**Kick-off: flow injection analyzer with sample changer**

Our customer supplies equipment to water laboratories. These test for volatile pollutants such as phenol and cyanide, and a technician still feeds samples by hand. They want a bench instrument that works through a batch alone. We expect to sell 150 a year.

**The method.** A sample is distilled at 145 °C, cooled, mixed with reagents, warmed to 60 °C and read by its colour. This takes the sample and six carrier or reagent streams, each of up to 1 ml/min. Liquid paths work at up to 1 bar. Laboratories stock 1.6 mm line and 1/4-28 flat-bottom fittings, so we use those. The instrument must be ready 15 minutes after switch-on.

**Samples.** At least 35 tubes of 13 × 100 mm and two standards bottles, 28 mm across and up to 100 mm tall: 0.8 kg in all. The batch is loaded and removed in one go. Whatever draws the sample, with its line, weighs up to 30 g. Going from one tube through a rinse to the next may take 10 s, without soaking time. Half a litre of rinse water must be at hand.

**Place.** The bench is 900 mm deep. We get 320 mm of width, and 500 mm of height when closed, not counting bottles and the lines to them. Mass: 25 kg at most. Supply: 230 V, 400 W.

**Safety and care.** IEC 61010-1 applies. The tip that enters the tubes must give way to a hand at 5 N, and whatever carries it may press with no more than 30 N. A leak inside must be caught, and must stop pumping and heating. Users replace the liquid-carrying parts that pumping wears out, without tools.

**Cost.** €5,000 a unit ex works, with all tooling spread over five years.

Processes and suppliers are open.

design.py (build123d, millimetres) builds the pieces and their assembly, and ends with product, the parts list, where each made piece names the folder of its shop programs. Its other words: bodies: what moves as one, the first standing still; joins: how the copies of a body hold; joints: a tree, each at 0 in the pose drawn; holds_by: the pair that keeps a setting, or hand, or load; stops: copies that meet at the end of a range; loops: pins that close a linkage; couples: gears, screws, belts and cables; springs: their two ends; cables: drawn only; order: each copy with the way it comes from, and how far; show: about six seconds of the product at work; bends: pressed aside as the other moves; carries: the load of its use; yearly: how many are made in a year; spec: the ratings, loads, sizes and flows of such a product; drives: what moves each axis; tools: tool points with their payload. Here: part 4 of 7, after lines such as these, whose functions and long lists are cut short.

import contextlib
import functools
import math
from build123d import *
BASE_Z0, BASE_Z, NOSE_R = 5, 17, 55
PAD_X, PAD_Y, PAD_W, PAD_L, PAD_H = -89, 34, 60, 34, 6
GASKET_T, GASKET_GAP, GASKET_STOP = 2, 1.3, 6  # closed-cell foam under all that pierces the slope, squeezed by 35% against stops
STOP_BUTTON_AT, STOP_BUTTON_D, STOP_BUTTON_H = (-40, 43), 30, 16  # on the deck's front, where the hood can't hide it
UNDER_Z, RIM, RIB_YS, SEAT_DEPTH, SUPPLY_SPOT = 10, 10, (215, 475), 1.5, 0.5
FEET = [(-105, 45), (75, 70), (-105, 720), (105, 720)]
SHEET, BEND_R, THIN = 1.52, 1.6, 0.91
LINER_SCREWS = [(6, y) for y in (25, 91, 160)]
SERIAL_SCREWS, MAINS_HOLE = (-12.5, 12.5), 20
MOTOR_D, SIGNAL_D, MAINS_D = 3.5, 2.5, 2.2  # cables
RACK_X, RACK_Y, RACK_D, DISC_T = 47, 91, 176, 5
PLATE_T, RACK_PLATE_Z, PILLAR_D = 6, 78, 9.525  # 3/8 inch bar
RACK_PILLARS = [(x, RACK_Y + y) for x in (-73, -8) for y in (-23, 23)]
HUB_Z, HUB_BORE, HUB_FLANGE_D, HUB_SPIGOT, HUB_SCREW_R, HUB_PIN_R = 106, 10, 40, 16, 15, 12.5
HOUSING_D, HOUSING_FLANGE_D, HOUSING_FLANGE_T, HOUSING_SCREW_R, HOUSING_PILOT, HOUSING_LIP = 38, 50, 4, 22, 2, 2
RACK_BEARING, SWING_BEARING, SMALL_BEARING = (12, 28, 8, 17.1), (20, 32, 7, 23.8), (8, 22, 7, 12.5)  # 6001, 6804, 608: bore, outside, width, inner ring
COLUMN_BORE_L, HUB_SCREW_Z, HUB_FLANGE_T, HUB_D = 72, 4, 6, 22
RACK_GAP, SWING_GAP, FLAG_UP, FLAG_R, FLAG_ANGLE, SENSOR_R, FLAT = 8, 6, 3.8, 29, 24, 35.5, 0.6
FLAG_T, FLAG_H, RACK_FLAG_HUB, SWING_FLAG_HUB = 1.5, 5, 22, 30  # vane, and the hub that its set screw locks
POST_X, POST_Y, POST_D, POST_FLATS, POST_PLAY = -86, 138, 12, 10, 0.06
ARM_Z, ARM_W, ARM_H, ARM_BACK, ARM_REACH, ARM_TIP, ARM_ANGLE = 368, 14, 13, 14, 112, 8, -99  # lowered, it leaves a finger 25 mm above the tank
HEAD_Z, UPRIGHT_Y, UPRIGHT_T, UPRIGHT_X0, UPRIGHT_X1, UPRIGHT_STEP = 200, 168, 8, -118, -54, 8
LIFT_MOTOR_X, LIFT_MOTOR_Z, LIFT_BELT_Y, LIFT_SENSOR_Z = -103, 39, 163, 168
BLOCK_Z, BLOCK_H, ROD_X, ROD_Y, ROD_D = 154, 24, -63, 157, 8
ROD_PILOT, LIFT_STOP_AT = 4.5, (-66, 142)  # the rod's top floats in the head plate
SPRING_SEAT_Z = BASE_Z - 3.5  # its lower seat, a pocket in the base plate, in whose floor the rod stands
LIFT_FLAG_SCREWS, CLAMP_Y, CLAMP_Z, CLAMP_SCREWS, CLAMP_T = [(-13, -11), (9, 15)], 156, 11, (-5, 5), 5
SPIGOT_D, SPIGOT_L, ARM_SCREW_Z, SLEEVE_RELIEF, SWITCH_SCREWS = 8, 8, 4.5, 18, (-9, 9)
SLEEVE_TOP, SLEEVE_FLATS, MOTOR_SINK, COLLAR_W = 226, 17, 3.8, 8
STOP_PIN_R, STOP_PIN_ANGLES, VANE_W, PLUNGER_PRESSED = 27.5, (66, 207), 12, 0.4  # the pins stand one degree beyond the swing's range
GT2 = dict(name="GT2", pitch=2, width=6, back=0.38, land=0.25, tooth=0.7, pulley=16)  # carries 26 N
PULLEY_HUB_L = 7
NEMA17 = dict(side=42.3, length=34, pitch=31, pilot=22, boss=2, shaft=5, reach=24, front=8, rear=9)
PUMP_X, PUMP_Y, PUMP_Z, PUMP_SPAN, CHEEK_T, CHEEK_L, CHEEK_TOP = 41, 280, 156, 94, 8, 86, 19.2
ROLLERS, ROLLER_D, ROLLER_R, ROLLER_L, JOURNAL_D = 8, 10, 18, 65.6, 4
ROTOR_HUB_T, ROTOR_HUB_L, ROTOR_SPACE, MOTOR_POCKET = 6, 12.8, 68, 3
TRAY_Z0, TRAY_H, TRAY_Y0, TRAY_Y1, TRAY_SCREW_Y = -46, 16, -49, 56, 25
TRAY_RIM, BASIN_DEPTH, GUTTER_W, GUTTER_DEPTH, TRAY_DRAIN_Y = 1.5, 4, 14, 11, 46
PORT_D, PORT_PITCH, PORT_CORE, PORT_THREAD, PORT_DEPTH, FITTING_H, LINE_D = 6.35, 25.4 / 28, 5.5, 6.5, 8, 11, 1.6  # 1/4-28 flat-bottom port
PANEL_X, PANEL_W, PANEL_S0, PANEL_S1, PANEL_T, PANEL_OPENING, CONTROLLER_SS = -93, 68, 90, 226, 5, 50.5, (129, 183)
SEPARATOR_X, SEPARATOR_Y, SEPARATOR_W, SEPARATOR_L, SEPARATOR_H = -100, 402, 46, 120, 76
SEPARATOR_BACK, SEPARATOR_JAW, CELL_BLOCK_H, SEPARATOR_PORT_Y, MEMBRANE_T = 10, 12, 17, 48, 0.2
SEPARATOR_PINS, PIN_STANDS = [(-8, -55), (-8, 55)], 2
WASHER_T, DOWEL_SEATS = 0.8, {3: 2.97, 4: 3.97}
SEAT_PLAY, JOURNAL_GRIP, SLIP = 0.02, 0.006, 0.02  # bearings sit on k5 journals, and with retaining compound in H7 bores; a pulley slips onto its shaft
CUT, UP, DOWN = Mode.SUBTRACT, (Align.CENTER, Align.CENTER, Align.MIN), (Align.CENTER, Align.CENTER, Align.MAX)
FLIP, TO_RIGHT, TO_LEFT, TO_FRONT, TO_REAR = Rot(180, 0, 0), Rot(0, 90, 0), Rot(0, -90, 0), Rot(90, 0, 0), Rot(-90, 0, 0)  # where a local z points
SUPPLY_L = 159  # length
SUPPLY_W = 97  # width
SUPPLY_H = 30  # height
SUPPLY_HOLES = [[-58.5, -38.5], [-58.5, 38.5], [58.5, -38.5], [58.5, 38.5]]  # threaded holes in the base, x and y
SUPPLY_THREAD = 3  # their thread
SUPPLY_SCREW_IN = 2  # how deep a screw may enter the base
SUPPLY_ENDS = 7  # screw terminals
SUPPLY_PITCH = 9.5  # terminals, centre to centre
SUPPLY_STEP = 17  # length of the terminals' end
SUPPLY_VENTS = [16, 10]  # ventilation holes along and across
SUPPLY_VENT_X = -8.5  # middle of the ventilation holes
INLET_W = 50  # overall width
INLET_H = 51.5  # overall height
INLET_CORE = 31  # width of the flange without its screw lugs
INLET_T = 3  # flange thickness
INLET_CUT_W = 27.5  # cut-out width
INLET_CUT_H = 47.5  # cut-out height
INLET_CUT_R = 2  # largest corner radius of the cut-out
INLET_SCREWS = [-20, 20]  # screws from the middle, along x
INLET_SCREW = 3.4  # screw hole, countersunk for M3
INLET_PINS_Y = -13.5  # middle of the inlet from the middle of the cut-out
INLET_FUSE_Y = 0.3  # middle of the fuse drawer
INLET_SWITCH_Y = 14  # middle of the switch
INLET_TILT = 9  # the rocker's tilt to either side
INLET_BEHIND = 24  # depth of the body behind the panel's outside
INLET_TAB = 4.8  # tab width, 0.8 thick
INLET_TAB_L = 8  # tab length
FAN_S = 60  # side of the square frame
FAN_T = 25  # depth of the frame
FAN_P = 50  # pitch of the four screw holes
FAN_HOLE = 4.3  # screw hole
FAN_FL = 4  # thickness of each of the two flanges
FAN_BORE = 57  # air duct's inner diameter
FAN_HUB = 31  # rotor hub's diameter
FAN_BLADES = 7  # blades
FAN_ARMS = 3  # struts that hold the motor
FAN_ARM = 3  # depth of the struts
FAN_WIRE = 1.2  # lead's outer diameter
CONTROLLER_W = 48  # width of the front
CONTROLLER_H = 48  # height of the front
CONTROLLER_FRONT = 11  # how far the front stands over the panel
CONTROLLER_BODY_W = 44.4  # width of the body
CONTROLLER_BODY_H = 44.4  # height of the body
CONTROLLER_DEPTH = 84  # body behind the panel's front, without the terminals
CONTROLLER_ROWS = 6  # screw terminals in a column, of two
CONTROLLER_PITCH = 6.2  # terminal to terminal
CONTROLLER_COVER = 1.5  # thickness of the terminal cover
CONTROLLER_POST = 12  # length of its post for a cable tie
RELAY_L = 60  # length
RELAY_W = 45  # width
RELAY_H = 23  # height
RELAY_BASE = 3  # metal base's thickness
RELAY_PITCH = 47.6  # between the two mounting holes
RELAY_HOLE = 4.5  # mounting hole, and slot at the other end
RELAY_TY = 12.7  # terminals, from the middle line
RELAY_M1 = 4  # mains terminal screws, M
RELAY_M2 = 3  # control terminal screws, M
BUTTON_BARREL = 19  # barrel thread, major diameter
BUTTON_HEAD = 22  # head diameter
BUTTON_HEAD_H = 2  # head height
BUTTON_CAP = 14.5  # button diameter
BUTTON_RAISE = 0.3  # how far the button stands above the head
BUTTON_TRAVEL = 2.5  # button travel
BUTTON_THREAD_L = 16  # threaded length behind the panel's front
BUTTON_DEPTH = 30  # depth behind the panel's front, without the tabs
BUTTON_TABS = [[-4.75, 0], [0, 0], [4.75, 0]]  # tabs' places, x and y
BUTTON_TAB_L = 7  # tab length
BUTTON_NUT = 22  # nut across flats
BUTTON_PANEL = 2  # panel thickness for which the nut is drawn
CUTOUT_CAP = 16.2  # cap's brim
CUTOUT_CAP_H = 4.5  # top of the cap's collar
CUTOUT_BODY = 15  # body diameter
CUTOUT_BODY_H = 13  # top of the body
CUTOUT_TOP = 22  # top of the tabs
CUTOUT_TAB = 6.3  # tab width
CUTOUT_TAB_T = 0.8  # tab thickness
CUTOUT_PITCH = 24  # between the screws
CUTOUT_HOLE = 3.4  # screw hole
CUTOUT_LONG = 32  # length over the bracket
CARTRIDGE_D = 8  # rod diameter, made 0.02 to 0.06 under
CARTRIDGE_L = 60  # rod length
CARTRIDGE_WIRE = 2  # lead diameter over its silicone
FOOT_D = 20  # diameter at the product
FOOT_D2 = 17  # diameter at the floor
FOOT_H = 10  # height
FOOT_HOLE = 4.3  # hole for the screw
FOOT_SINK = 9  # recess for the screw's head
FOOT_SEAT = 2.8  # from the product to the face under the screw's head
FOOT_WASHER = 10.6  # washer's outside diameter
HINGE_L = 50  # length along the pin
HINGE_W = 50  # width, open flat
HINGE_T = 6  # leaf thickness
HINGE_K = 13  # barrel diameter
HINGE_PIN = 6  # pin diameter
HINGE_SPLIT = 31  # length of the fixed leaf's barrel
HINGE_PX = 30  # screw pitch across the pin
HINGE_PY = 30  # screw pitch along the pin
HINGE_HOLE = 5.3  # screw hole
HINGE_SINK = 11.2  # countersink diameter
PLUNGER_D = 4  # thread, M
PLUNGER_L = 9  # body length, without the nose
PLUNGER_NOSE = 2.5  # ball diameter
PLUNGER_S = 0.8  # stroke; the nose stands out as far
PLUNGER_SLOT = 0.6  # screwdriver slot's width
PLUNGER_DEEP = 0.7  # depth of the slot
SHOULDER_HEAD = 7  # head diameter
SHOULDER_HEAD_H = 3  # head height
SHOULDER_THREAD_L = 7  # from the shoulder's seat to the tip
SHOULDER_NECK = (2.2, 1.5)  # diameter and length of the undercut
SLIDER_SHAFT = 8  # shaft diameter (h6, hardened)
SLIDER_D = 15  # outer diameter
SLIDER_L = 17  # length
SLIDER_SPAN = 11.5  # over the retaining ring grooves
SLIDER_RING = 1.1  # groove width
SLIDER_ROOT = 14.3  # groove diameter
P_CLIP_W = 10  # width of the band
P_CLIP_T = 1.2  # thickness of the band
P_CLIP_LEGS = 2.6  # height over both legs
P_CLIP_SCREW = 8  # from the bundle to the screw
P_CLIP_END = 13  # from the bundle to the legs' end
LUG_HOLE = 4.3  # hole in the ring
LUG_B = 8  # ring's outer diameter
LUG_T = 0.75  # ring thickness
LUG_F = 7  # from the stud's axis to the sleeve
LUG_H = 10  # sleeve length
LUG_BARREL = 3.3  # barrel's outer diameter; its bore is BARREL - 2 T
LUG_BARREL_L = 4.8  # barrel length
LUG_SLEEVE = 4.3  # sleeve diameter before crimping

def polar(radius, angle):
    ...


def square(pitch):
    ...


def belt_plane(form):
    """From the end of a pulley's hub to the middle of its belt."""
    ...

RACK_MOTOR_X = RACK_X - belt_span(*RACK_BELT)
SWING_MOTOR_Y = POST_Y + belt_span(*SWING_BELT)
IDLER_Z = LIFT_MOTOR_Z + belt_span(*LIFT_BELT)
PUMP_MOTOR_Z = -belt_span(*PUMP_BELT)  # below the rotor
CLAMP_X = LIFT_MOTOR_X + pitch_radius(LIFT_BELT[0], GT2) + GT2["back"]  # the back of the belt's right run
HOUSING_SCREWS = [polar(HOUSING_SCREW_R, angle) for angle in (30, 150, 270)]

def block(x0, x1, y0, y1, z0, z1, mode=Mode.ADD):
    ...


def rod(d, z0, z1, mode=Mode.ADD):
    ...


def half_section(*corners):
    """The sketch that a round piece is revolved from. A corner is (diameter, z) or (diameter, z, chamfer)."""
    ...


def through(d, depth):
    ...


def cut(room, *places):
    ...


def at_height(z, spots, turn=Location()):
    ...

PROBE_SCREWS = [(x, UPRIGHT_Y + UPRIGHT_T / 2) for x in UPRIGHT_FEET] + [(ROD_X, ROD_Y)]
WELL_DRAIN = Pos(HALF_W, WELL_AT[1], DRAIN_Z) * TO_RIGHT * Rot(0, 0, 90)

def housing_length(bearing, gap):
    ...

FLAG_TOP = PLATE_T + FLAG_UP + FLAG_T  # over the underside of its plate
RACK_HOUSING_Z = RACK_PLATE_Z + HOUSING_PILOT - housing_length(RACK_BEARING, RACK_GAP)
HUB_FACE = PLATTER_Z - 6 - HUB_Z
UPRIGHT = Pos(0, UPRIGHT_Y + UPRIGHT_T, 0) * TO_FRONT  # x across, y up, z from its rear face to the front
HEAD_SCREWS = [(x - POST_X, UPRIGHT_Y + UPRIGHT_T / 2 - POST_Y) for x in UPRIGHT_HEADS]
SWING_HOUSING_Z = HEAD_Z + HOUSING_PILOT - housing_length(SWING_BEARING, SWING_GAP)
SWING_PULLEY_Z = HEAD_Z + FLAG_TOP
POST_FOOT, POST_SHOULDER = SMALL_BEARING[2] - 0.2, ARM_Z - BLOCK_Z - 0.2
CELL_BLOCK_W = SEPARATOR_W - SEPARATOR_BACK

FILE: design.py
def make_serial_socket():
    """It lies against the inside of its panel, z = 0."""
    with BuildPart() as socket:
        block(-15.4, 15.4, -6.2, 6.2, -3, 0)
        block(-9.6, 9.6, -5.4, 5.4, -9, -3)
        with BuildSketch() as shell:
            Trapezoid(17.5, 8.2, 80, rotation=180)
            fillet(shell.vertices(), 2)
        extrude(amount=6)
        cut(through(1.1, 5), *[(2.77 * (k - 2), 1.4, 6) for k in range(5)], *[(2.77 * (k - 1.5), -1.4, 6) for k in range(4)])
        cut(through(3, 3), *[(x, 0, 0) for x in SERIAL_SCREWS])
    return socket.part


def make_membrane():  # as the three screws squeeze it, by a fifth
    with BuildPart() as membrane:
        Box(CELL_BLOCK_W, SEPARATOR_L, MEMBRANE_T, align=UP)
        cut(through(3.1, MEMBRANE_T), *at_height(MEMBRANE_T, SEPARATOR_PINS))
    return membrane.part


def make_filter():
    with BuildPart() as glass:
        rod(8, -4, -1)
    return glass.part


def make_power_supply():
    edge = SUPPLY_L / 2 - SUPPLY_STEP  # the cover ends here, the terminals begin
    side = -SUPPLY_W / 2 + 3 + SUPPLY_ENDS * SUPPLY_PITCH / 2  # middle of the terminals
    with BuildPart() as supply:
        with Locations((-SUPPLY_STEP / 2, 0, 0)):
            Box(SUPPLY_L - SUPPLY_STEP, SUPPLY_W, SUPPLY_H, align=UP)
        Box(SUPPLY_L, SUPPLY_W, 1.5, align=UP)
        with Locations((edge + SUPPLY_STEP / 2 - 1, side, 0)):
            Box(SUPPLY_STEP - 2, SUPPLY_ENDS * SUPPLY_PITCH + 1.5, SUPPLY_H - 13, align=UP)
        with Locations(*[(edge + SUPPLY_STEP / 2 - 1, side + (k - SUPPLY_ENDS / 2) * SUPPLY_PITCH, 0) for k in range(SUPPLY_ENDS + 1)]):
            Box(SUPPLY_STEP - 2, 1.5, SUPPLY_H - 5, align=UP)
        with Locations(*[(edge + SUPPLY_STEP / 2, side + (k + 0.5 - SUPPLY_ENDS / 2) * SUPPLY_PITCH, SUPPLY_H - 13) for k in range(SUPPLY_ENDS)]):
            Cylinder(SUPPLY_PITCH * 0.35, 2.5, align=UP)  # terminal screws
        with Locations(*[(edge + SUPPLY_STEP / 2, side + (k + 0.5 - SUPPLY_ENDS / 2) * SUPPLY_PITCH, SUPPLY_H - 10.5) for k in range(SUPPLY_ENDS)]):
            Box(SUPPLY_PITCH * 0.6, 1, 1.6, mode=CUT)
        with Locations(Location((edge, SUPPLY_W / 2 - 5, SUPPLY_H / 2), (0, 90, 0))):
            Cylinder(2.5, 4, align=UP)  # trims the output voltage
        with Locations((SUPPLY_VENT_X, 0, SUPPLY_H)):
            with GridLocations(8, 8, *SUPPLY_VENTS):
                Cylinder(2.5, 2, mode=CUT)
        with Locations(*[(x, y, 0) for x, y in SUPPLY_HOLES]):
            Cylinder(SUPPLY_THREAD / 2, SUPPLY_SCREW_IN, align=UP, mode=CUT)
    return supply.part


def make_terminal_cover():
    edge = SUPPLY_L / 2 - SUPPLY_STEP
    with BuildPart() as cover:
        with Locations((edge + 0.3, -SUPPLY_W / 2 + 3 + SUPPLY_ENDS * SUPPLY_PITCH / 2, SUPPLY_H - 0.5)):
            Box(SUPPLY_STEP - 0.3, SUPPLY_ENDS * SUPPLY_PITCH + 1.5, 1.2, align=(Align.MIN, Align.CENTER, Align.MAX))
        with Locations((SUPPLY_L / 2, -SUPPLY_W / 2 + 3 + SUPPLY_ENDS * SUPPLY_PITCH / 2, SUPPLY_H - 0.5)):
            Box(1.2, SUPPLY_ENDS * SUPPLY_PITCH + 1.5, 7, align=(Align.MAX, Align.CENTER, Align.MAX))
    return cover.part


def make_mains_inlet():
    floor = INLET_T - 16.5  # the pins stand on it
    with BuildPart() as inlet:
        with BuildSketch():
            RectangleRounded(INLET_CORE, INLET_H, 2)
            for x in INLET_SCREWS:
                with Locations((x, 0)):
                    Circle(INLET_W / 2 - abs(x))
            make_hull()
        extrude(amount=INLET_T)
        with BuildSketch():
            RectangleRounded(INLET_CUT_W - 0.4, INLET_CUT_H - 0.4, INLET_CUT_R + 0.3)
        extrude(amount=-INLET_BEHIND)
        with BuildSketch(Plane.XY.offset(INLET_T)):
            with Locations((0, INLET_PINS_Y)):
                Polygon((-12.3, -8.3), (12.3, -8.3), (12.3, 3.3), (7.3, 8.3), (-7.3, 8.3), (-12.3, 3.3), align=None)
        extrude(amount=-16.5, mode=CUT)
        with Locations((-7, INLET_PINS_Y - 2, floor - 0.5), (7, INLET_PINS_Y - 2, floor - 0.5), (0, INLET_PINS_Y + 2, floor - 0.5)):
            Box(2, 4, 15.5, align=UP)
        with Locations((-7, INLET_PINS_Y - 2, -INLET_BEHIND), (7, INLET_PINS_Y - 2, -INLET_BEHIND), (0, INLET_PINS_Y + 2, -INLET_BEHIND), *[(x, INLET_SWITCH_Y + y, -INLET_BEHIND) for x in (-4, 4) for y in (-3.5, 3.5)]):
            Box(0.8, INLET_TAB, 2 * INLET_TAB_L)
        with Locations((0, INLET_SWITCH_Y, INLET_T)):
            Box(19.2, 13, 18, mode=CUT)  # the rocker's well
        for x in INLET_SCREWS:
            with Locations((x, 0, INLET_T)):
                CounterSinkHole(INLET_SCREW / 2, 3.4, counter_sink_angle=90)
        with BuildSketch(Plane.XY.offset(INLET_T)):
            with Locations((0, INLET_FUSE_Y)):
                Rectangle(24, 8)
                Rectangle(23, 7, mode=CUT)
            with Locations((0, INLET_FUSE_Y - 3)):
                Rectangle(7, 2)  # notch to pull the drawer out
        extrude(amount=-1.5, mode=CUT)
    return inlet.part


def make_mains_switch():
    with BuildPart() as rocker:
        with BuildSketch(Plane.XZ):
            Polygon((-8.8, 3.2), (0, 1.8), (8.8, 3.2), (8.2, -3), (-8.2, -3), align=None)
        extrude(amount=6.3, both=True)
    return rocker.part.moved(Location((0, INLET_SWITCH_Y, INLET_T - 1), (0, -INLET_TILT, 0)))


def make_fan_frame():
    with BuildPart() as frame:
        with BuildSketch(Plane.XY, Plane.XY.offset(FAN_T - FAN_FL)):
            RectangleRounded(FAN_S, FAN_S, (FAN_S - FAN_P) * 0.42)
        extrude(amount=FAN_FL)
        with Locations((0, 0, FAN_T / 2)):
            Cylinder(FAN_S / 2 - 0.2, FAN_T)
            Cylinder(FAN_BORE / 2, FAN_T, mode=CUT)
        with Locations((0, 0, FAN_ARM / 2)):
            Cylinder(FAN_HUB / 2, FAN_ARM)  # motor's base, with the circuit board inside
        reach = (FAN_BORE + 1 - FAN_HUB) / 2 + 1
        for k in range(FAN_ARMS):
            with Locations(Location((0, 0, 0), (0, 0, 360 / FAN_ARMS * k - 90)) * Location((FAN_HUB / 2 - 1 + reach / 2, 0, FAN_ARM / 2))):
                Box(reach, 2 * FAN_WIRE + 1.4, FAN_ARM)
        with Locations(*[(x, y, FAN_T / 2) for x in (-FAN_P / 2, FAN_P / 2) for y in (-FAN_P / 2, FAN_P / 2)]):
            Cylinder(FAN_HOLE / 2, FAN_T, mode=CUT)
        with Locations((0, -FAN_HUB / 2 + 1 - FAN_S / 2, FAN_WIRE / 2)):
            Box(2 * FAN_WIRE + 0.1, FAN_S, FAN_WIRE + 0.1, mode=CUT)  # the leads' channel, out through the flange
    return frame.part


def make_fan_rotor():
    low, high = FAN_ARM + 0.4, FAN_T - 0.5
    tall, tip = high - low - 0.8, FAN_BORE / 2 - 0.012 * FAN_S - 0.1
    with BuildPart() as blade:
        for r, lean in ((FAN_HUB / 2 - 0.6, 48), (tip + 2, 28)):
            c, s = math.cos(math.radians(lean)), math.sin(math.radians(lean))
            half = tall / s / 2 * 0.94
            with BuildSketch(Plane((r, 0, (low + high) / 2), (0, c, s), (1, 0, 0))):
                with BuildLine():
                    ThreePointArc((-half, 0), (0, half * 0.14 + 0.5 + FAN_S / 150), (half, 0))
                    ThreePointArc((half, 0), (0, half * 0.14), (-half, 0))
                make_face()
        loft()
        with Locations((0, 0, (low + high) / 2)):
            Cylinder(tip, high - low, mode=Mode.INTERSECT)
    with BuildPart() as rotor:
        with Locations((0, 0, (low + high) / 2)):
            Cylinder(FAN_HUB / 2, high - low)
        fillet(rotor.edges().group_by(Axis.Z)[-1], FAN_HUB * 0.04)
        for k in range(FAN_BLADES):
            add(blade.part.rotate(Axis.Z, 360 / FAN_BLADES * k))
    return rotor.part


def make_fan_leads():
    start, end = -FAN_HUB / 2 + 0.9, -FAN_S / 2 - 12  # the first 12 mm of about 300
    with BuildPart() as leads:
        with Locations(*[Location((x, (start + end) / 2, FAN_WIRE / 2), (90, 0, 0)) for x in (-FAN_WIRE / 2, FAN_WIRE / 2)]):
            Cylinder(FAN_WIRE / 2 - 0.02, start - end)
    return leads.part


def make_controller_case():
    key = 0.15 * min(CONTROLLER_W, CONTROLLER_H)
    with BuildPart() as case:
        with Locations((0, 0, CONTROLLER_FRONT / 2)):
            Box(CONTROLLER_W, CONTROLLER_H, CONTROLLER_FRONT)
        chamfer(case.edges().group_by(Axis.Z)[-1], 1.5)
        with Locations((0, 0.13 * CONTROLLER_H, CONTROLLER_FRONT)):
            Box(0.86 * CONTROLLER_W, 0.64 * CONTROLLER_H, 1.2, mode=CUT)  # window
        with Locations((0, -0.35 * CONTROLLER_H, CONTROLLER_FRONT)):
            with GridLocations(0.21 * CONTROLLER_W, 0, 4, 1):
                Box(1.1 * key, 0.7 * key, 1.2)  # keys: set, shift, down, up
        with Locations((0, 0, -CONTROLLER_DEPTH / 2)):
            Box(CONTROLLER_BODY_W, CONTROLLER_BODY_H, CONTROLLER_DEPTH)
        for side in (-1, 1):
            with Locations((side * (CONTROLLER_BODY_W / 2 - 5), 0, -CONTROLLER_DEPTH)):
                Box(10, CONTROLLER_ROWS * CONTROLLER_PITCH, 10, mode=CUT)
                with GridLocations(0, CONTROLLER_PITCH, 1, CONTROLLER_ROWS + 1):
                    Box(10, 0.9, 10)  # ribs between the terminals
        with Locations((0, 0, -CONTROLLER_DEPTH - 5)):
            Box(CONTROLLER_BODY_W, CONTROLLER_BODY_H, 10, mode=CUT)
    return case.part


def make_controller_clamp():
    with BuildPart() as clamp:
        with Locations((0, 0, -PANEL_T - 5)):
            Box(CONTROLLER_BODY_W + 3.4, CONTROLLER_BODY_H + 3.4, 10)
        with Locations((0, 0, -PANEL_T - 19)):
            Box(0.5 * CONTROLLER_BODY_W, CONTROLLER_BODY_H + 2.8, 18)  # tongues that catch on the body
        with Locations((0, 0, -PANEL_T - 15)):
            Box(CONTROLLER_BODY_W, CONTROLLER_BODY_H, 40, mode=CUT)
    return clamp.part


TIE_POST = Pos(-(CONTROLLER_BODY_W - 9) / 2, 2 * CONTROLLER_PITCH, -CONTROLLER_DEPTH - CONTROLLER_COVER)  # between the two mains terminals


def make_controller_cover():
    """Keeps fingers and stray wires off the terminals; the mains wires are tied to its post."""
    with BuildPart() as cover:
        with BuildSketch(Plane.XY.offset(-CONTROLLER_DEPTH)):
            Rectangle(CONTROLLER_BODY_W, CONTROLLER_BODY_H)
            with GridLocations(CONTROLLER_BODY_W - 9, CONTROLLER_PITCH, 2, CONTROLLER_ROWS):
                Circle(3 / 2, mode=CUT)
        extrude(amount=-CONTROLLER_COVER)
        with Locations(TIE_POST):
            Box(MAINS_D, 3, CONTROLLER_POST, align=DOWN)
    return cover.part


def make_cable_tie():
    """Drawn tight round two wires and the post between them, and cut off."""
    with BuildPart() as tie:
        with BuildSketch():
            SlotCenterToCenter(CONTROLLER_PITCH, MAINS_D + 2, rotation=90)
            SlotCenterToCenter(CONTROLLER_PITCH, MAINS_D, rotation=90, mode=CUT)
        extrude(amount=2.5 / 2, both=True)
        block(MAINS_D / 2 + 0.5, MAINS_D / 2 + 4.5, -2.2, 2.2, -2.2, 2.2)
    return tie.part


def make_controller_terminals():
    with BuildPart() as terminals:
        with Locations((0, 0, -CONTROLLER_DEPTH + 4.5)):
            with GridLocations(CONTROLLER_BODY_W - 9, CONTROLLER_PITCH, 2, CONTROLLER_ROWS):
                Box(7, CONTROLLER_PITCH - 1.2, 1)
        with Locations((0, 0, -CONTROLLER_DEPTH + 3)):
            with GridLocations(CONTROLLER_BODY_W - 9, CONTROLLER_PITCH, 2, CONTROLLER_ROWS):
                Cylinder(2.5, 2)
        with Locations((0, 0, -CONTROLLER_DEPTH + 2)):
            with GridLocations(CONTROLLER_BODY_W - 9, CONTROLLER_PITCH, 2, CONTROLLER_ROWS):
                Box(5, 0.8, 1.6, mode=CUT)
    return terminals.part


def make_relay_base():
    with BuildPart() as base:
        with Locations((0, 0, RELAY_BASE / 2)):
            Box(RELAY_L, RELAY_W, RELAY_BASE)
        fillet(base.edges().filter_by(Axis.Z), 2)
        with Locations((-RELAY_PITCH / 2, 0, RELAY_BASE), (RELAY_PITCH / 2, 0, RELAY_BASE)):
            Hole(RELAY_HOLE / 2)
        with Locations((RELAY_PITCH / 2 + 10, 0, RELAY_BASE / 2)):
            Box(20, RELAY_HOLE, RELAY_BASE, mode=CUT)
    return base.part


def make_relay_body():
    tall = RELAY_H - RELAY_BASE
    seat = RELAY_BASE + 0.55 * tall  # the terminals' level
    with BuildPart() as body:
        with Locations((0, 0, RELAY_BASE + tall / 2)):
            Box(RELAY_L - 1, RELAY_W - 1, tall)
        fillet(body.edges().filter_by(Axis.Z), 2)
        fillet(body.faces().sort_by(Axis.Z)[-1].edges(), 0.8)
        for end in (-1, 1):
            with Locations((end * RELAY_PITCH / 2, 0, RELAY_BASE + tall / 2)):  # room for the mounting screw's head
                Cylinder(RELAY_HOLE + 0.5, tall, mode=CUT)
            with Locations((end * (RELAY_PITCH / 2 + 10), 0, RELAY_BASE + tall / 2)):
                Box(20, 2 * RELAY_HOLE + 1, tall, mode=CUT)
            with Locations(*[(end * (RELAY_PITCH / 2 + 3), side * RELAY_TY, seat + 10) for side in (-1, 1)]):
                Box(17, 11, 20, mode=CUT)
        with Locations((8, 0, RELAY_H)):
            Cylinder(1.5, 2, mode=CUT)
    return body.part


def make_relay_terminals():
    seat = RELAY_BASE + 0.55 * (RELAY_H - RELAY_BASE)
    with BuildPart() as terminals:
        for end, size in ((-1, RELAY_M1), (1, RELAY_M2)):
            for side in (-1, 1):
                with Locations((end * (RELAY_PITCH / 2 + 0.5), side * RELAY_TY, seat + 0.5)):
                    Box(10, 9, 1)
                with Locations((end * (RELAY_PITCH / 2 + 0.5), side * RELAY_TY, seat + 1 + 0.35 * size)):
                    Cylinder(size, 0.7 * size)
                with Locations((end * (RELAY_PITCH / 2 + 0.5), side * RELAY_TY, seat + 1 + 0.7 * size)):
                    Box(0.3 * size, 1.3 * size, 0.6 * size, mode=CUT)
                    Box(1.3 * size, 0.3 * size, 0.6 * size, mode=CUT)
    return terminals.part


def make_relay_lamp():
    with BuildPart() as lamp:
        with Locations((8, 0, RELAY_H - 0.5)):
            Cylinder(1.5, 1)
    return lamp.part


def make_run_button():
    with BuildPart() as body:
        with Locations((0, 0, BUTTON_HEAD_H / 2)):
            Cylinder(BUTTON_HEAD / 2, BUTTON_HEAD_H)
        chamfer(body.edges().sort_by(Axis.Z)[-1], 0.8)
        with Locations((0, 0, -BUTTON_THREAD_L / 2)):
            Cylinder(BUTTON_BARREL / 2, BUTTON_THREAD_L)
        with Locations((0, 0, -BUTTON_DEPTH / 2)):
            Cylinder(BUTTON_BARREL / 2 - 1, BUTTON_DEPTH)  # plastic switch block
        with Locations(*[(x, y, -BUTTON_DEPTH - BUTTON_TAB_L / 2) for x, y in BUTTON_TABS]):
            Box(0.5, 2.8, BUTTON_TAB_L)
        with Locations(*[Location((x, y, -BUTTON_DEPTH - BUTTON_TAB_L + 2), (0, 90, 0)) for x, y in BUTTON_TABS]):
            Cylinder(0.6, 1, mode=CUT)
        with Locations((0, 0, BUTTON_HEAD_H - 2.6 - BUTTON_TRAVEL)):
            Cylinder(BUTTON_CAP / 2 + 0.1, 9, align=UP, mode=CUT)
    return body.part


def make_run_button_cap():
    with BuildPart() as button:
        with Locations((0, 0, BUTTON_HEAD_H - 2.5)):
            Cylinder(BUTTON_CAP / 2, 2.5 + BUTTON_RAISE, align=UP)
        fillet(button.edges().sort_by(Axis.Z)[-1], 0.25)
    return button.part


def make_stop_button_cap():
    """A mushroom head, whose stem runs in the same body as the run button's cap."""
    low, under = BUTTON_HEAD_H - 2.5, BUTTON_HEAD_H + BUTTON_TRAVEL + 1.5
    with BuildPart() as button:
        revolve(half_section((0, low), (BUTTON_CAP, low), (BUTTON_CAP, under), (STOP_BUTTON_D, under, 1), (STOP_BUTTON_D, STOP_BUTTON_H, 3), (0, STOP_BUTTON_H)), Axis.Z)
    return button.part


def make_run_button_nut():
    with BuildPart() as nut:
        with BuildSketch(Plane.XY.offset(-BUTTON_PANEL)):
            RegularPolygon(BUTTON_NUT / 2, 6, major_radius=False)
            Circle(BUTTON_BARREL / 2 + 0.04, mode=CUT)
        extrude(amount=-3)
    return nut.part


def make_cutout_body():
    with BuildPart() as body:
        with Locations((0, 0, 0.6)):
            Cylinder(CUTOUT_BODY / 2 - 0.5, CUTOUT_BODY_H - 0.6, align=UP)
        with Locations((0, 0, CUTOUT_CAP_H)):
            Cylinder(CUTOUT_BODY / 2, CUTOUT_BODY_H - CUTOUT_CAP_H, align=UP)
        fillet(body.edges().group_by(Axis.Z)[-1], 0.4)
        with Locations((0, 0, CUTOUT_BODY_H)):
            Box(1.6, CUTOUT_BODY - 2, 3)  # the rib between the tabs
    return body.part


def make_cutout_cap():
    with BuildPart() as cap:
        Cylinder(CUTOUT_CAP / 2, 1.5, align=UP)
        fillet(cap.edges().group_by(Axis.Z)[0], 0.5)
        Cylinder(CUTOUT_BODY / 2 - 0.1, CUTOUT_CAP_H, align=UP)  # the collar, crimped on the body
        with Locations((0, 0, 0.6)):
            Cylinder(CUTOUT_BODY / 2 - 0.5, CUTOUT_CAP_H, align=UP, mode=CUT)
    return cap.part


def make_cutout_bracket():
    a, b, c = CUTOUT_CAP / 2 + 0.1, CUTOUT_CAP / 2 + 0.3, CUTOUT_LONG / 2
    with BuildPart() as bracket:
        with BuildSketch(Plane.XZ):  # seen from the side: the ring lies on the brim, the ears step down to the surface
            with BuildLine():
                Polyline((-c, 0.1), (-b, 0.1), (-a, 1.5), (a, 1.5), (b, 0.1), (c, 0.1), (c, 0.7), (b + 0.45, 0.7), (a + 0.45, 2.1), (-a - 0.45, 2.1), (-b - 0.45, 0.7), (-c, 0.7), close=True)
            make_face()
        extrude(amount=15, both=True)
        with BuildSketch():
            with BuildSketch(mode=Mode.PRIVATE) as rounds:
                Circle(CUTOUT_CAP / 2 + 1.6)
                with Locations((-CUTOUT_PITCH / 2, 0), (CUTOUT_PITCH / 2, 0)):
                    Circle((CUTOUT_LONG - CUTOUT_PITCH) / 2)
            make_hull(rounds.sketch.edges())
            Circle(CUTOUT_BODY / 2 + 0.1, mode=CUT)
            with Locations((-CUTOUT_PITCH / 2, 0), (CUTOUT_PITCH / 2, 0)):
                Circle(CUTOUT_HOLE / 2, mode=CUT)
        extrude(amount=5, mode=Mode.INTERSECT)
    return bracket.part


def make_cutout_tabs():
    with BuildPart() as tabs:
        for s in (-1, 1):
            with Locations((s * 3.9, 0, CUTOUT_BODY_H + CUTOUT_TAB_T / 2)):
                Box(5, CUTOUT_TAB, CUTOUT_TAB_T)
            with Locations((s * 3.4, 0, CUTOUT_BODY_H)):
                Cylinder(1.5, 1.5, align=UP)  # rivet
            with Locations((s * (6.4 - CUTOUT_TAB_T / 2), 0, CUTOUT_BODY_H)):
                Box(CUTOUT_TAB_T, CUTOUT_TAB, CUTOUT_TOP - CUTOUT_BODY_H, align=UP)
            with Locations(Location((s * 6, 0, CUTOUT_TOP - 4), (0, 90, 0))):
                Cylinder(0.9, 3, mode=CUT)  # the receptacle snaps in this hole
        chamfer(tabs.edges().group_by(Axis.Z)[-1].filter_by(Axis.X), 1)
    return tabs.part


def make_cartridge_rod():
    with BuildPart() as rod:
        Cylinder(CARTRIDGE_D / 2, CARTRIDGE_L, align=UP)
        chamfer(rod.edges().sort_by(Axis.Z)[0], CARTRIDGE_D * 0.05)  # the welded end disc
        with Locations((0, 0, CARTRIDGE_L)):  # the sheath's open end, which holds the plug
            Cylinder(CARTRIDGE_D / 2 - 0.5, 3, align=DOWN, mode=CUT)
    return rod.part


def make_cartridge_end_plug():
    with BuildPart() as plug:
        with Locations((0, 0, CARTRIDGE_L - 3)):
            Cylinder(CARTRIDGE_D / 2 - 0.5, 2.6, align=UP)
        with Locations((-CARTRIDGE_D * 0.2, 0, CARTRIDGE_L), (CARTRIDGE_D * 0.2, 0, CARTRIDGE_L)):
            Cylinder(CARTRIDGE_WIRE / 2, 8, mode=CUT)
    return plug.part


def make_cartridge_leads():  # they run on unbroken, to the cut-out and the distribution block
    with BuildPart() as leads:
        with Locations((-CARTRIDGE_D * 0.2, 0, CARTRIDGE_L - 3), (CARTRIDGE_D * 0.2, 0, CARTRIDGE_L - 3)):
            Cylinder(CARTRIDGE_WIRE / 2, 33, align=UP)
    return leads.part


def make_foot():
    with BuildPart() as foot:
        with Locations((0, 0, -FOOT_H / 2)):
            Cone(FOOT_D2 / 2, FOOT_D / 2, FOOT_H)
        fillet(foot.edges().group_by(Axis.Z)[0], 0.08 * FOOT_H + 0.3)
        with Locations((0, 0, -FOOT_H / 2)):
            Cylinder(FOOT_HOLE / 2, FOOT_H, mode=CUT)
        with Locations((0, 0, -(FOOT_H + FOOT_SEAT) / 2)):
            Cylinder(FOOT_SINK / 2, FOOT_H - FOOT_SEAT, mode=CUT)
        with Locations((0, 0, 0.5 - FOOT_SEAT)):
            Cylinder(FOOT_WASHER / 2, 1, mode=CUT)  # the washer, moulded in
    return foot.part


def make_foot_washer():
    with BuildPart() as washer:
        with Locations((0, 0, 0.5 - FOOT_SEAT)):
            Cylinder(FOOT_WASHER / 2, 1)
            Cylinder(FOOT_HOLE / 2, 1, mode=CUT)
    return washer.part


def hinge_leaf(side, low, high):
    """A leaf whose barrel reaches from low to high along the pin."""
    inner = HINGE_K / 2 + 0.3
    with BuildPart() as leaf:
        with Locations((side * (HINGE_W / 2 + inner) / 2, 0, HINGE_T / 2)):
            Box(HINGE_W / 2 - inner, HINGE_L, HINGE_T)
        fillet(leaf.edges().filter_by(Axis.Z).sort_by(lambda e: side * e.center().X)[-2:], 3)
        chamfer(leaf.faces().sort_by(Axis.Z)[-1].edges().sort_by(lambda e: side * e.center().X)[1:], 0.6)
        with Locations((side * (inner + 0.1) / 2, (low + high) / 2, HINGE_T / 2)):
            Box(inner + 0.1, high - low, HINGE_T)
        with Locations(Location((0, (low + high) / 2, HINGE_K / 2), (90, 0, 0))):
            Cylinder(HINGE_K / 2, high - low)
            Cylinder(HINGE_PIN / 2 + 0.02, high - low, mode=CUT)
        with Locations((side * HINGE_PX / 2, -HINGE_PY / 2, HINGE_T), (side * HINGE_PX / 2, HINGE_PY / 2, HINGE_T)):
            CounterSinkHole(HINGE_HOLE / 2, HINGE_SINK / 2, counter_sink_angle=90)
    return leaf.part


def make_hinge_fixed_leaf():
    return hinge_leaf(-1, -HINGE_L / 2, HINGE_SPLIT - HINGE_L / 2)


def make_hinge_moving_leaf():
    return hinge_leaf(1, HINGE_SPLIT - HINGE_L / 2 + 0.2, HINGE_L / 2)


def make_hinge_pin():
    with BuildPart() as pin:
        with Locations(Location((0, 0, HINGE_K / 2), (90, 0, 0))):
            Cylinder(HINGE_PIN / 2, HINGE_L - 1)  # held in the fixed leaf; the moving one rubs on it
    return pin.part


def make_plunger_body():
    r = PLUNGER_NOSE / 2
    lip = 0.12 * r
    mouth = math.sqrt(r * r - max(0, r - PLUNGER_S - lip) ** 2) + 0.02
    with BuildPart() as body:
        with Locations((0, 0, -PLUNGER_L / 2)):
            Cylinder(PLUNGER_D / 2, PLUNGER_L)
        chamfer(body.edges().filter_by(GeomType.CIRCLE), 0.08 * PLUNGER_D)
        with Locations((0, 0, -lip / 2)):
            Cylinder(mouth, lip, mode=CUT)  # rolled in, keeps the ball
        with Locations((0, 0, -lip - 0.3 * PLUNGER_L)):
            Cylinder(r + 0.05, 0.6 * PLUNGER_L, mode=CUT)  # room for the spring
        with Locations((0, 0, PLUNGER_DEEP / 2 - PLUNGER_L)):
            Box(2 * PLUNGER_D, PLUNGER_SLOT, PLUNGER_DEEP, mode=CUT)
    return body.part


def make_plunger_ball():
    with BuildPart() as ball:
        with Locations((0, 0, PLUNGER_S - PLUNGER_NOSE / 2)):
            Sphere(PLUNGER_NOSE / 2)
    return ball.part

def make_shoulder_screw(d, length):
    """The shoulder seats on z = 0."""
    neck, under, top = SHOULDER_NECK[0], -SHOULDER_NECK[1], length + SHOULDER_HEAD_H
    with BuildPart() as screw:
        revolve(half_section((0, -SHOULDER_THREAD_L), (3, -SHOULDER_THREAD_L, 0.3), (3, under), (neck, under), (neck, 0), (d - SLIP, 0), (d - SLIP, length), (SHOULDER_HEAD, length), (SHOULDER_HEAD, top, 0.4), (0, top)), Axis.Z)
        with BuildSketch(Plane.XY.offset(top)):
            RegularPolygon(2 / 2, 6, major_radius=False)
        extrude(amount=-2, mode=CUT)
    return screw.part


def make_linear_bush():
    with BuildPart() as bush:
        Cylinder(SLIDER_D / 2, SLIDER_L, align=UP)
        chamfer(bush.edges().filter_by(GeomType.CIRCLE), SLIDER_D * 0.02)
        with Locations((0, 0, SLIDER_L / 2 - SLIDER_SPAN / 2), (0, 0, SLIDER_L / 2 + SLIDER_SPAN / 2 - SLIDER_RING)):  # grooves for retaining rings
            Cylinder(SLIDER_D, SLIDER_RING, align=UP, mode=CUT)
            Cylinder(SLIDER_ROOT / 2, SLIDER_RING, align=UP)
        with Locations((0, 0, 0), (0, 0, SLIDER_L - SLIDER_D * 0.03)):  # the end seals lie a little inside the sleeve
            Cylinder(SLIDER_D * 0.3 + SLIDER_SHAFT * 0.2, SLIDER_D * 0.03, align=UP, mode=CUT)
        Cylinder(SLIDER_SHAFT / 2 + 0.02, SLIDER_L, align=UP, mode=CUT)
    return bush.part


def make_p_clip(d, hole):
    loop, bend = (d + P_CLIP_T) / 2, 1 + P_CLIP_T / 2  # radii to the middle of the band
    axis, leg = loop + P_CLIP_T / 2, P_CLIP_LEGS - P_CLIP_T / 2
    fall = math.degrees(math.asin((axis - leg - bend) / (loop + bend)))
    knee = polar(loop + bend, fall)[0]
    with BuildPart() as band:
        with BuildLine(Plane.XZ) as path:
            Line((d / 2 + P_CLIP_END, P_CLIP_T / 2), (0, P_CLIP_T / 2))
            CenterArc((0, axis), loop, -90, -270 - fall)
            CenterArc((knee, leg + bend), bend, 180 - fall, 90 + fall)
            Line((knee, leg), (d / 2 + P_CLIP_END, leg))
        with BuildSketch(Plane((d / 2 + P_CLIP_END, 0, P_CLIP_T / 2), (0, 1, 0), (-1, 0, 0))):
            Rectangle(P_CLIP_W, P_CLIP_T)
        sweep(path=path.line)
        cut(through(hole, P_CLIP_LEGS), (d / 2 + P_CLIP_SCREW, 0, P_CLIP_LEGS))
        fillet(band.edges().filter_by(Axis.Z).group_by(Axis.X)[-1], 0.4 * P_CLIP_W)
    return band.part


def make_earth_lug():
    with BuildPart() as terminal:
        with BuildSketch():
            Circle(LUG_B / 2)
            with Locations((LUG_F / 2 - 0.1, 0)):
                Rectangle(LUG_F - 0.2, 0.85 * LUG_BARREL)  # the neck, which runs into the barrel
            Circle(LUG_HOLE / 2, mode=CUT)
        extrude(amount=LUG_T)
        with BuildSketch(Plane.YZ.offset(LUG_F - 0.8)):
            with Locations((0, LUG_BARREL / 2)):
                Circle(LUG_BARREL / 2)
                Circle(LUG_BARREL / 2 - LUG_T, mode=CUT)
        extrude(amount=LUG_BARREL_L)
    return terminal.part


def make_earth_lug_sleeve():
    with BuildPart() as sleeve:
        with BuildSketch(Plane.YZ.offset(LUG_F)):
            with Locations((0, LUG_BARREL / 2)):
                Circle(LUG_SLEEVE / 2)
                Circle(LUG_BARREL / 2 + 0.03, mode=CUT)
        extrude(amount=LUG_H)
        fillet(sleeve.edges().filter_by(GeomType.CIRCLE).group_by(Axis.X)[-1].sort_by(SortBy.RADIUS)[-1], 0.2)
    return sleeve.part


# ================================================================ fitting, in the order of work
# Set screws, the plunger, and all screws in turning parts and in the fan go in with medium-strength thread locker.
PLACES, BODIES, JOINS, STEPS = {}, {"frame": []}, [], [[]]
ABOVE, BELOW, LEFT, RIGHT, FRONT, BEHIND = (0, 0, 1), (0, 0, -1), (-1, 0, 0), (1, 0, 0), (0, -1, 0), (0, 1, 0)
HERE = Location()


def xyz(vector):
    return [round(v, 4) for v in vector]


def spot(place, x=0, y=0, z=0):
    return (place * Pos(x, y, z)).position


def outward(place):
    return spot(place, z=1) - place.position


def edgewise(x, y, z, along, out):
    return Location(Plane((x, y, z), x_dir=along, z_dir=out))


def note(piece, place, body="frame"):
    """Notes one more copy of a piece, and gives its name."""
    PLACES.setdefault(piece, []).append(place)
    BODIES.setdefault(body, []).append(f"{piece}-{len(PLACES[piece])}")
    return BODIES[body][-1]


def step(copies, way, travel=40):
    STEPS[-1].append({"put": copies, **(way if isinstance(way, dict) else {"from": xyz(way), "travel": travel})})
    return copies[0]


def put(pieces, *places, way=1, travel=40, body="frame", join=None):
    """Fits a piece, or the parts of one unit, at each place. It comes against the place's z (way 1), along it (-1), or from the way given."""
    batches = {}
    for place in places:
        copies = [note(piece, place, body) for piece in ([pieces] if isinstance(pieces, str) else pieces)]
        batches.setdefault(str(xyz(outward(place).normalized() * way + Vector(0, 0, 0))) if way in (1, -1) else "", (place, []))[1].extend(copies)
        JOINS.extend([[copies[0], *join]] if join else [])
    return [step(copies, outward(place) * way if way in (1, -1) else way, travel) for place, copies in batches.values()][0]


@contextlib.contextmanager
def aside(name, way, travel):
    """What is fitted inside is built on the bench, and then put in as one."""
    STEPS.append([])
    yield
    steps = STEPS.pop()
    STEPS[-1].append({"group": name, "steps": steps})
    step(["@" + name], way, travel)


def put_bearing(size, place, way, inner, outer, housing):
    rings = [note(f"Bearing {size} outer ring", place, outer), note(f"Bearing {size} inner ring", place, inner)]
    JOINS.append([rings[0], housing, "glue"])
    step(rings, outward(place) * way)
    return rings[1]


def put_motor(size, place, body, travel=40):
    step([note(f"Motor {size} caps", place), note(f"Motor {size} stator", place), note(f"Motor {size} shaft", place, body)], -outward(place), travel)


def put_pulley(piece, place, way, body, screw, flat):
    """flat: how far the shaft's flat lies from the axis."""
    pulley = put(piece, place, way=way, body=body)
    put_set_screw(screw, place * Pos(flat, 0, PULLEY_HUB_L / 2) * TO_RIGHT, body)
    return pulley


def put_set_screw(screw, tip, body="frame"):
    put(f"Set screw M{screw[0]}x{screw[1]}", tip * Pos(0, 0, screw[1]), travel=15, body=body)


def put_flag(piece, top, screw, flat, body):
    put(piece, top, body=body)
    put_set_screw(screw, top * Pos(flat, 0, -FLAG_H / 2) * TO_RIGHT, body)


def put_plunger(place, body="frame"):
    step([note("Plunger", place, body), note("Plunger ball", place * Pos(0, 0, -PLUNGER_PRESSED), body)], -outward(place), 25)


def put_gasket(piece, place, way=1):
    """place: the lower of the two faces that squeeze it."""
    put(piece, place * Pos(0, 0, (GASKET_GAP - GASKET_T) / 2), way=way, travel=10)


def from_below(screw, spots):
    put(screw, *at_height(UNDER_Z, spots, FLIP), travel=60)


WOUND = {"in_place": "wound"}
MOTOR_FLAT, MOTOR_HOLES = NEMA17["shaft"] / 2 - 0.5, square(NEMA17["pitch"])

# Base, feet and pillars
put("Base plate", HERE)
put(("Foot", "Foot washer"), *at_height(UNDER_Z, FEET), way=BELOW)
put("Cap screw M4x8", *at_height(UNDER_Z - FOOT_SEAT, FEET, FLIP))
put("Deck liner", HERE)
put("Cap screw M3x8", *at_height(BASE_Z + SHEET, LINER_SCREWS))
put("Deck pillar", Pos(PAD_X, PAD_Y, BASE_Z))
put("Rack pillar", *at_height(BASE_Z, RACK_PILLARS))
put("Lift stop", Pos(*LIFT_STOP_AT, BASE_Z))
from_below("Cap screw M4x16", RACK_PILLARS + [(PAD_X, PAD_Y), LIFT_STOP_AT])
put("Drain elbow", WELL_DRAIN)

# Probe unit
POST = Pos(POST_X, POST_Y)
SWUNG = POST * Rot(0, 0, ARM_ANGLE)
LIFT_MOTOR = UPRIGHT * Pos(LIFT_MOTOR_X, LIFT_MOTOR_Z) * Rot(0, 0, 180)
SWING_MOTOR = Pos(POST_X, SWING_MOTOR_Y, HEAD_Z) * Rot(0, 0, -90)
IDLER = UPRIGHT * Pos(LIFT_MOTOR_X, IDLER_Z, UPRIGHT_Y + UPRIGHT_T - LIFT_BELT_Y)
CLAMP = edgewise(CLAMP_X, CLAMP_Y, BLOCK_Z + CLAMP_Z, BEHIND, LEFT)
LIFT_SWITCH = edgewise(UPRIGHT_X0, UPRIGHT_Y + UPRIGHT_T / 2, LIFT_SENSOR_Z, BEHIND, LEFT)
SWING_SWITCH = POST * Rot(0, 0, 90) * Pos(SENSOR_R, 0, HEAD_Z + PLATE_T)
PLUNGER = SWUNG * Pos(-(POST_FLATS - POST_PLAY) / 2 - PLUNGER_S + PLUNGER_PRESSED, 0, SWING_PULLEY_Z + PULLEY_HUB_L / 2) * TO_RIGHT  # takes up the post's play
PROBE_NUT = SWUNG * Pos(ARM_REACH, 0, ARM_Z + ARM_H)
PROBE_NUT_H = FITTING_H + 3


def put_switch(place, way=1, travel=40):
    put("Home switch", place, way=way, travel=travel)
    put("Cap screw M3x8", *[place * Pos(0, y, 3) for y in SWITCH_SCREWS])


def put_housing(name, size, bearing, gap, place, body):
    """Two bearings and their spacers go into the housing, which is screwed under its plate."""
    with aside(name.lower() + " bearings", BELOW, 40):
        housing = put(name + " housing", place)
        rings = [put_bearing(size, place * Pos(0, 0, HOUSING_LIP), 1, body, "frame", housing)]
        put(name + " bearing spacer", place * Pos(0, 0, HOUSING_LIP + bearing[2]))
        put(name + " inner spacer", place * Pos(0, 0, HOUSING_LIP + bearing[2]), body=body)
        rings.append(put_bearing(size, place * Pos(0, 0, HOUSING_LIP + bearing[2] + gap), 1, body, "frame", housing))
    put("Cap screw M3x10", *[place * at for at in at_height(housing_length(bearing, gap) - HOUSING_PILOT - HOUSING_FLANGE_T, HOUSING_SCREWS, FLIP)])
    return rings


with aside("upright", ABOVE, 40):
    put("Upright", UPRIGHT)
    put_motor(17, LIFT_MOTOR, "lift motor")
    put("Cap screw M3x8", *[LIFT_MOTOR * at for at in at_height(UPRIGHT_T - MOTOR_SINK, MOTOR_HOLES)])
    put_pulley("Pulley 20 x 5", LIFT_MOTOR * Pos(0, 0, UPRIGHT_Y + UPRIGHT_T - LIFT_BELT_Y + belt_plane(GT2)) * FLIP, -1, "lift motor", (3, 5), MOTOR_FLAT)
from_below("Cap screw M4x16", PROBE_SCREWS[:2])
put("Guide rod", Pos(ROD_X, ROD_Y, SPRING_SEAT_Z - SEAT_DEPTH))
from_below("Cap screw M4x12", PROBE_SCREWS[2:])
put("Lift spring", Pos(ROD_X, ROD_Y, SPRING_SEAT_Z), travel=HEAD_Z)
put("Spring cup", Pos(ROD_X, ROD_Y, BLOCK_Z), travel=60, body="carriage")
with aside("carriage", ABOVE, 60):
    put("Lift block", POST * Pos(0, 0, BLOCK_Z), body="carriage")
    put("Linear bush", Pos(ROD_X, ROD_Y, BLOCK_Z + BLOCK_H - SLIDER_L), way=BELOW, body="carriage", join=("Lift block-1", "glue"))
    foot_ring = put_bearing(608, POST * Pos(0, 0, BLOCK_Z), -1, "arm", "carriage", "Lift block-1")
    put("Probe post", SWUNG * Pos(0, 0, BLOCK_Z + SMALL_BEARING[2] - POST_FOOT), body="arm", join=(foot_ring, "press"))
    put("Washer M4", POST * Pos(0, 0, BLOCK_Z) * FLIP, body="arm")
    put("Cap screw M4x8", POST * Pos(0, 0, BLOCK_Z - WASHER_T) * FLIP, body="arm")
step([note("Idler sleeve", IDLER), note("Idler wheel", IDLER, "idler")], LEFT)
put("Cap screw M5x25", IDLER * Pos(0, 0, UPRIGHT_Y - LIFT_BELT_Y))
put("Lock nut M5", UPRIGHT * Pos(LIFT_MOTOR_X, IDLER_Z) * FLIP)
put("Lift belt", Pos(0, 0, LIFT_MOTOR_Z - IDLER_Z) * IDLER * Rot(0, 0, 90), way=WOUND)
put("Belt clamp", CLAMP, way={"path": [[-2, 0, 0], [0, 0, -30], [0, -60, 0]]}, body="carriage")
put("Cap screw M3x10", *[CLAMP * Pos(0, y, CLAMP_T) for y in CLAMP_SCREWS], body="carriage")
put("Lift flag", POST * Pos(0, 0, BLOCK_Z), way={"path": [[0, 0, -6], [0, -60, 0]]}, body="carriage")
put("Cap screw M3x6", *[POST * at for at in at_height(BLOCK_Z - THIN, LIFT_FLAG_SCREWS, FLIP)], body="carriage")
put("Stop collar", Pos(ROD_X, ROD_Y, BLOCK_Z + BLOCK_H))
put_set_screw((4, 4), Pos(ROD_X + ROD_D / 2, ROD_Y, BLOCK_Z + BLOCK_H + COLLAR_W / 2) * TO_RIGHT)
put_switch(LIFT_SWITCH, BEHIND)
with aside("head", ABOVE, ARM_Z - BLOCK_Z):
    put("Head plate", POST * Pos(0, 0, HEAD_Z))
    put("Dowel pin 4x12", *[POST * Pos(*polar(STOP_PIN_R, a), HEAD_Z) for a in STOP_PIN_ANGLES], join=("Head plate-1", "press"))
    rings = put_housing("Swing", 6804, SWING_BEARING, SWING_GAP, POST * Pos(0, 0, SWING_HOUSING_Z), "sleeve")
    put("Swing sleeve", SWUNG * Pos(0, 0, SWING_HOUSING_Z), way=BELOW, travel=60, body="sleeve")
    JOINS.extend([ring_name, "Swing sleeve-1", "press"] for ring_name in rings)
    put("Sleeve spacer", POST * Pos(0, 0, HEAD_Z + HOUSING_PILOT), body="sleeve")
    put_flag("Swing flag", SWUNG * Pos(0, 0, SWING_PULLEY_Z), (3, 6), SLEEVE_FLATS / 2, "sleeve")
    put_pulley("Pulley 60 x 20", SWUNG * Pos(0, 0, SWING_PULLEY_Z), 1, "sleeve", (4, 6), SLEEVE_FLATS / 2)
    put_plunger(PLUNGER, "sleeve")
    put_switch(SWING_SWITCH, {"path": [[0, 9, 0], [0, 0, 30]]})
    put_motor(17, SWING_MOTOR, "swing motor")
    put("Cap screw M3x10", *[SWING_MOTOR * at for at in at_height(PLATE_T, MOTOR_HOLES)])
    put_pulley("Pulley 20 x 5", SWING_MOTOR * Pos(0, 0, SWING_PULLEY_Z - HEAD_Z), 1, "swing motor", (3, 5), MOTOR_FLAT)
    put("Swing belt", SWING_MOTOR * Pos(0, 0, SWING_PULLEY_Z + belt_plane(GT2) - HEAD_Z), way=WOUND)
put("Cap screw M4x12", *[POST * at for at in at_height(HEAD_Z + PLATE_T, HEAD_SCREWS)])

# Rack drive
SPINDLE = Pos(RACK_X, RACK_Y)
RACK_MOTOR = Pos(RACK_MOTOR_X, RACK_Y, RACK_PLATE_Z) * Rot(0, 0, 180)
RACK_SWITCH = SPINDLE * Rot(0, 0, 180) * Pos(SENSOR_R, 0, RACK_PLATE_Z + PLATE_T)
RACK_PULLEY_Z = RACK_PLATE_Z + FLAG_TOP
with aside("rack drive", ABOVE, 80):
    put("Rack plate", SPINDLE * Pos(0, 0, RACK_PLATE_Z))
    rings = put_housing("Rack", 6001, RACK_BEARING, RACK_GAP, SPINDLE * Pos(0, 0, RACK_HOUSING_Z), "rack")
    put("Rack spindle", SPINDLE * Pos(0, 0, RACK_HOUSING_Z), way=BELOW, travel=80, body="rack")
    JOINS.extend([ring_name, "Rack spindle-1", "press"] for ring_name in rings)
    put("Spindle spacer", SPINDLE * Pos(0, 0, RACK_PLATE_Z + HOUSING_PILOT), travel=50, body="rack")
    put_flag("Rack flag", SPINDLE * Pos(0, 0, RACK_PULLEY_Z), (3, 5), RACK_BEARING[0] / 2 - FLAT, "rack")
    put_switch(RACK_SWITCH, {"path": [[-9, 0, 0], [0, 0, 30]]})
    put_pulley("Pulley 80 x 12", SPINDLE * Pos(0, 0, RACK_PULLEY_Z), 1, "rack", (4, 6), RACK_BEARING[0] / 2 - FLAT)
    put_motor(17, RACK_MOTOR, "rack motor")
    put("Cap screw M3x10", *[RACK_MOTOR * at for at in at_height(PLATE_T, MOTOR_HOLES)])
    put_pulley("Pulley 20 x 5", RACK_MOTOR * Pos(0, 0, RACK_PULLEY_Z - RACK_PLATE_Z), 1, "rack motor", (3, 5), MOTOR_FLAT)
    put("Rack belt", Pos(RACK_MOTOR_X, RACK_Y, RACK_PULLEY_Z + belt_plane(GT2)), way=WOUND)
    put("Platter hub", SPINDLE * Pos(0, 0, HUB_Z), body="rack")
    put_set_screw((4, 6), SPINDLE * Pos(HUB_BORE / 2 - FLAT, 0, HUB_Z + HUB_SCREW_Z) * TO_RIGHT, "rack")
    put("Dowel pin 3x10", SPINDLE * Pos(HUB_PIN_R, 0, HUB_Z + HUB_FACE - 5), body="rack", join=("Platter hub-1", "press"))
put("Cap screw M4x12", *at_height(RACK_PLATE_Z + PLATE_T, RACK_PILLARS))

# Pump
PUMP = Pos(PUMP_X, PUMP_Y, PUMP_Z)
AXLE = PUMP * edgewise(0, 0, 0, BEHIND, RIGHT)
CHEEKS = {"Right cheek": AXLE * Pos(0, 0, PUMP_SPAN / 2), "Left cheek": PUMP * edgewise(-PUMP_SPAN / 2, 0, 0, FRONT, LEFT)}
HUBS = [AXLE * turn * Pos(0, 0, ROTOR_SPACE / 2) for turn in (HERE, FLIP)]
ROLLER_SPOTS = [polar(ROLLER_R, (k + 0.5) * 360 / ROLLERS) for k in range(ROLLERS)]
PUMP_MOTOR = CHEEKS["Right cheek"] * Pos(0, PUMP_MOTOR_Z, MOTOR_POCKET) * Rot(0, 0, 180)
TRAY_NIPPLE = PUMP * Pos(0, TRAY_DRAIN_Y, TRAY_Z0) * FLIP


def put_hub(place):
    with aside(f"rotor hub {HUBS.index(place) + 1}", outward(place), 50):
        hub = put("Rotor hub", place, body="rotor")
        put("Roller bush", *[place * at for at in at_height(0, ROLLER_SPOTS)], way=-1, body="rotor", join=(hub, "press"))
    put_set_screw((3, 6), place * Pos(SMALL_BEARING[0] / 2 - FLAT, 0, ROTOR_HUB_T + 3) * TO_RIGHT, "rotor")


def put_cheek(name):
    with aside(name.lower(), outward(CHEEKS[name]), 50):
        JOINS.append([put_bearing(608, CHEEKS[name], -1, "rotor", "frame", put(name, CHEEKS[name])), "Pump shaft-1", "press"])
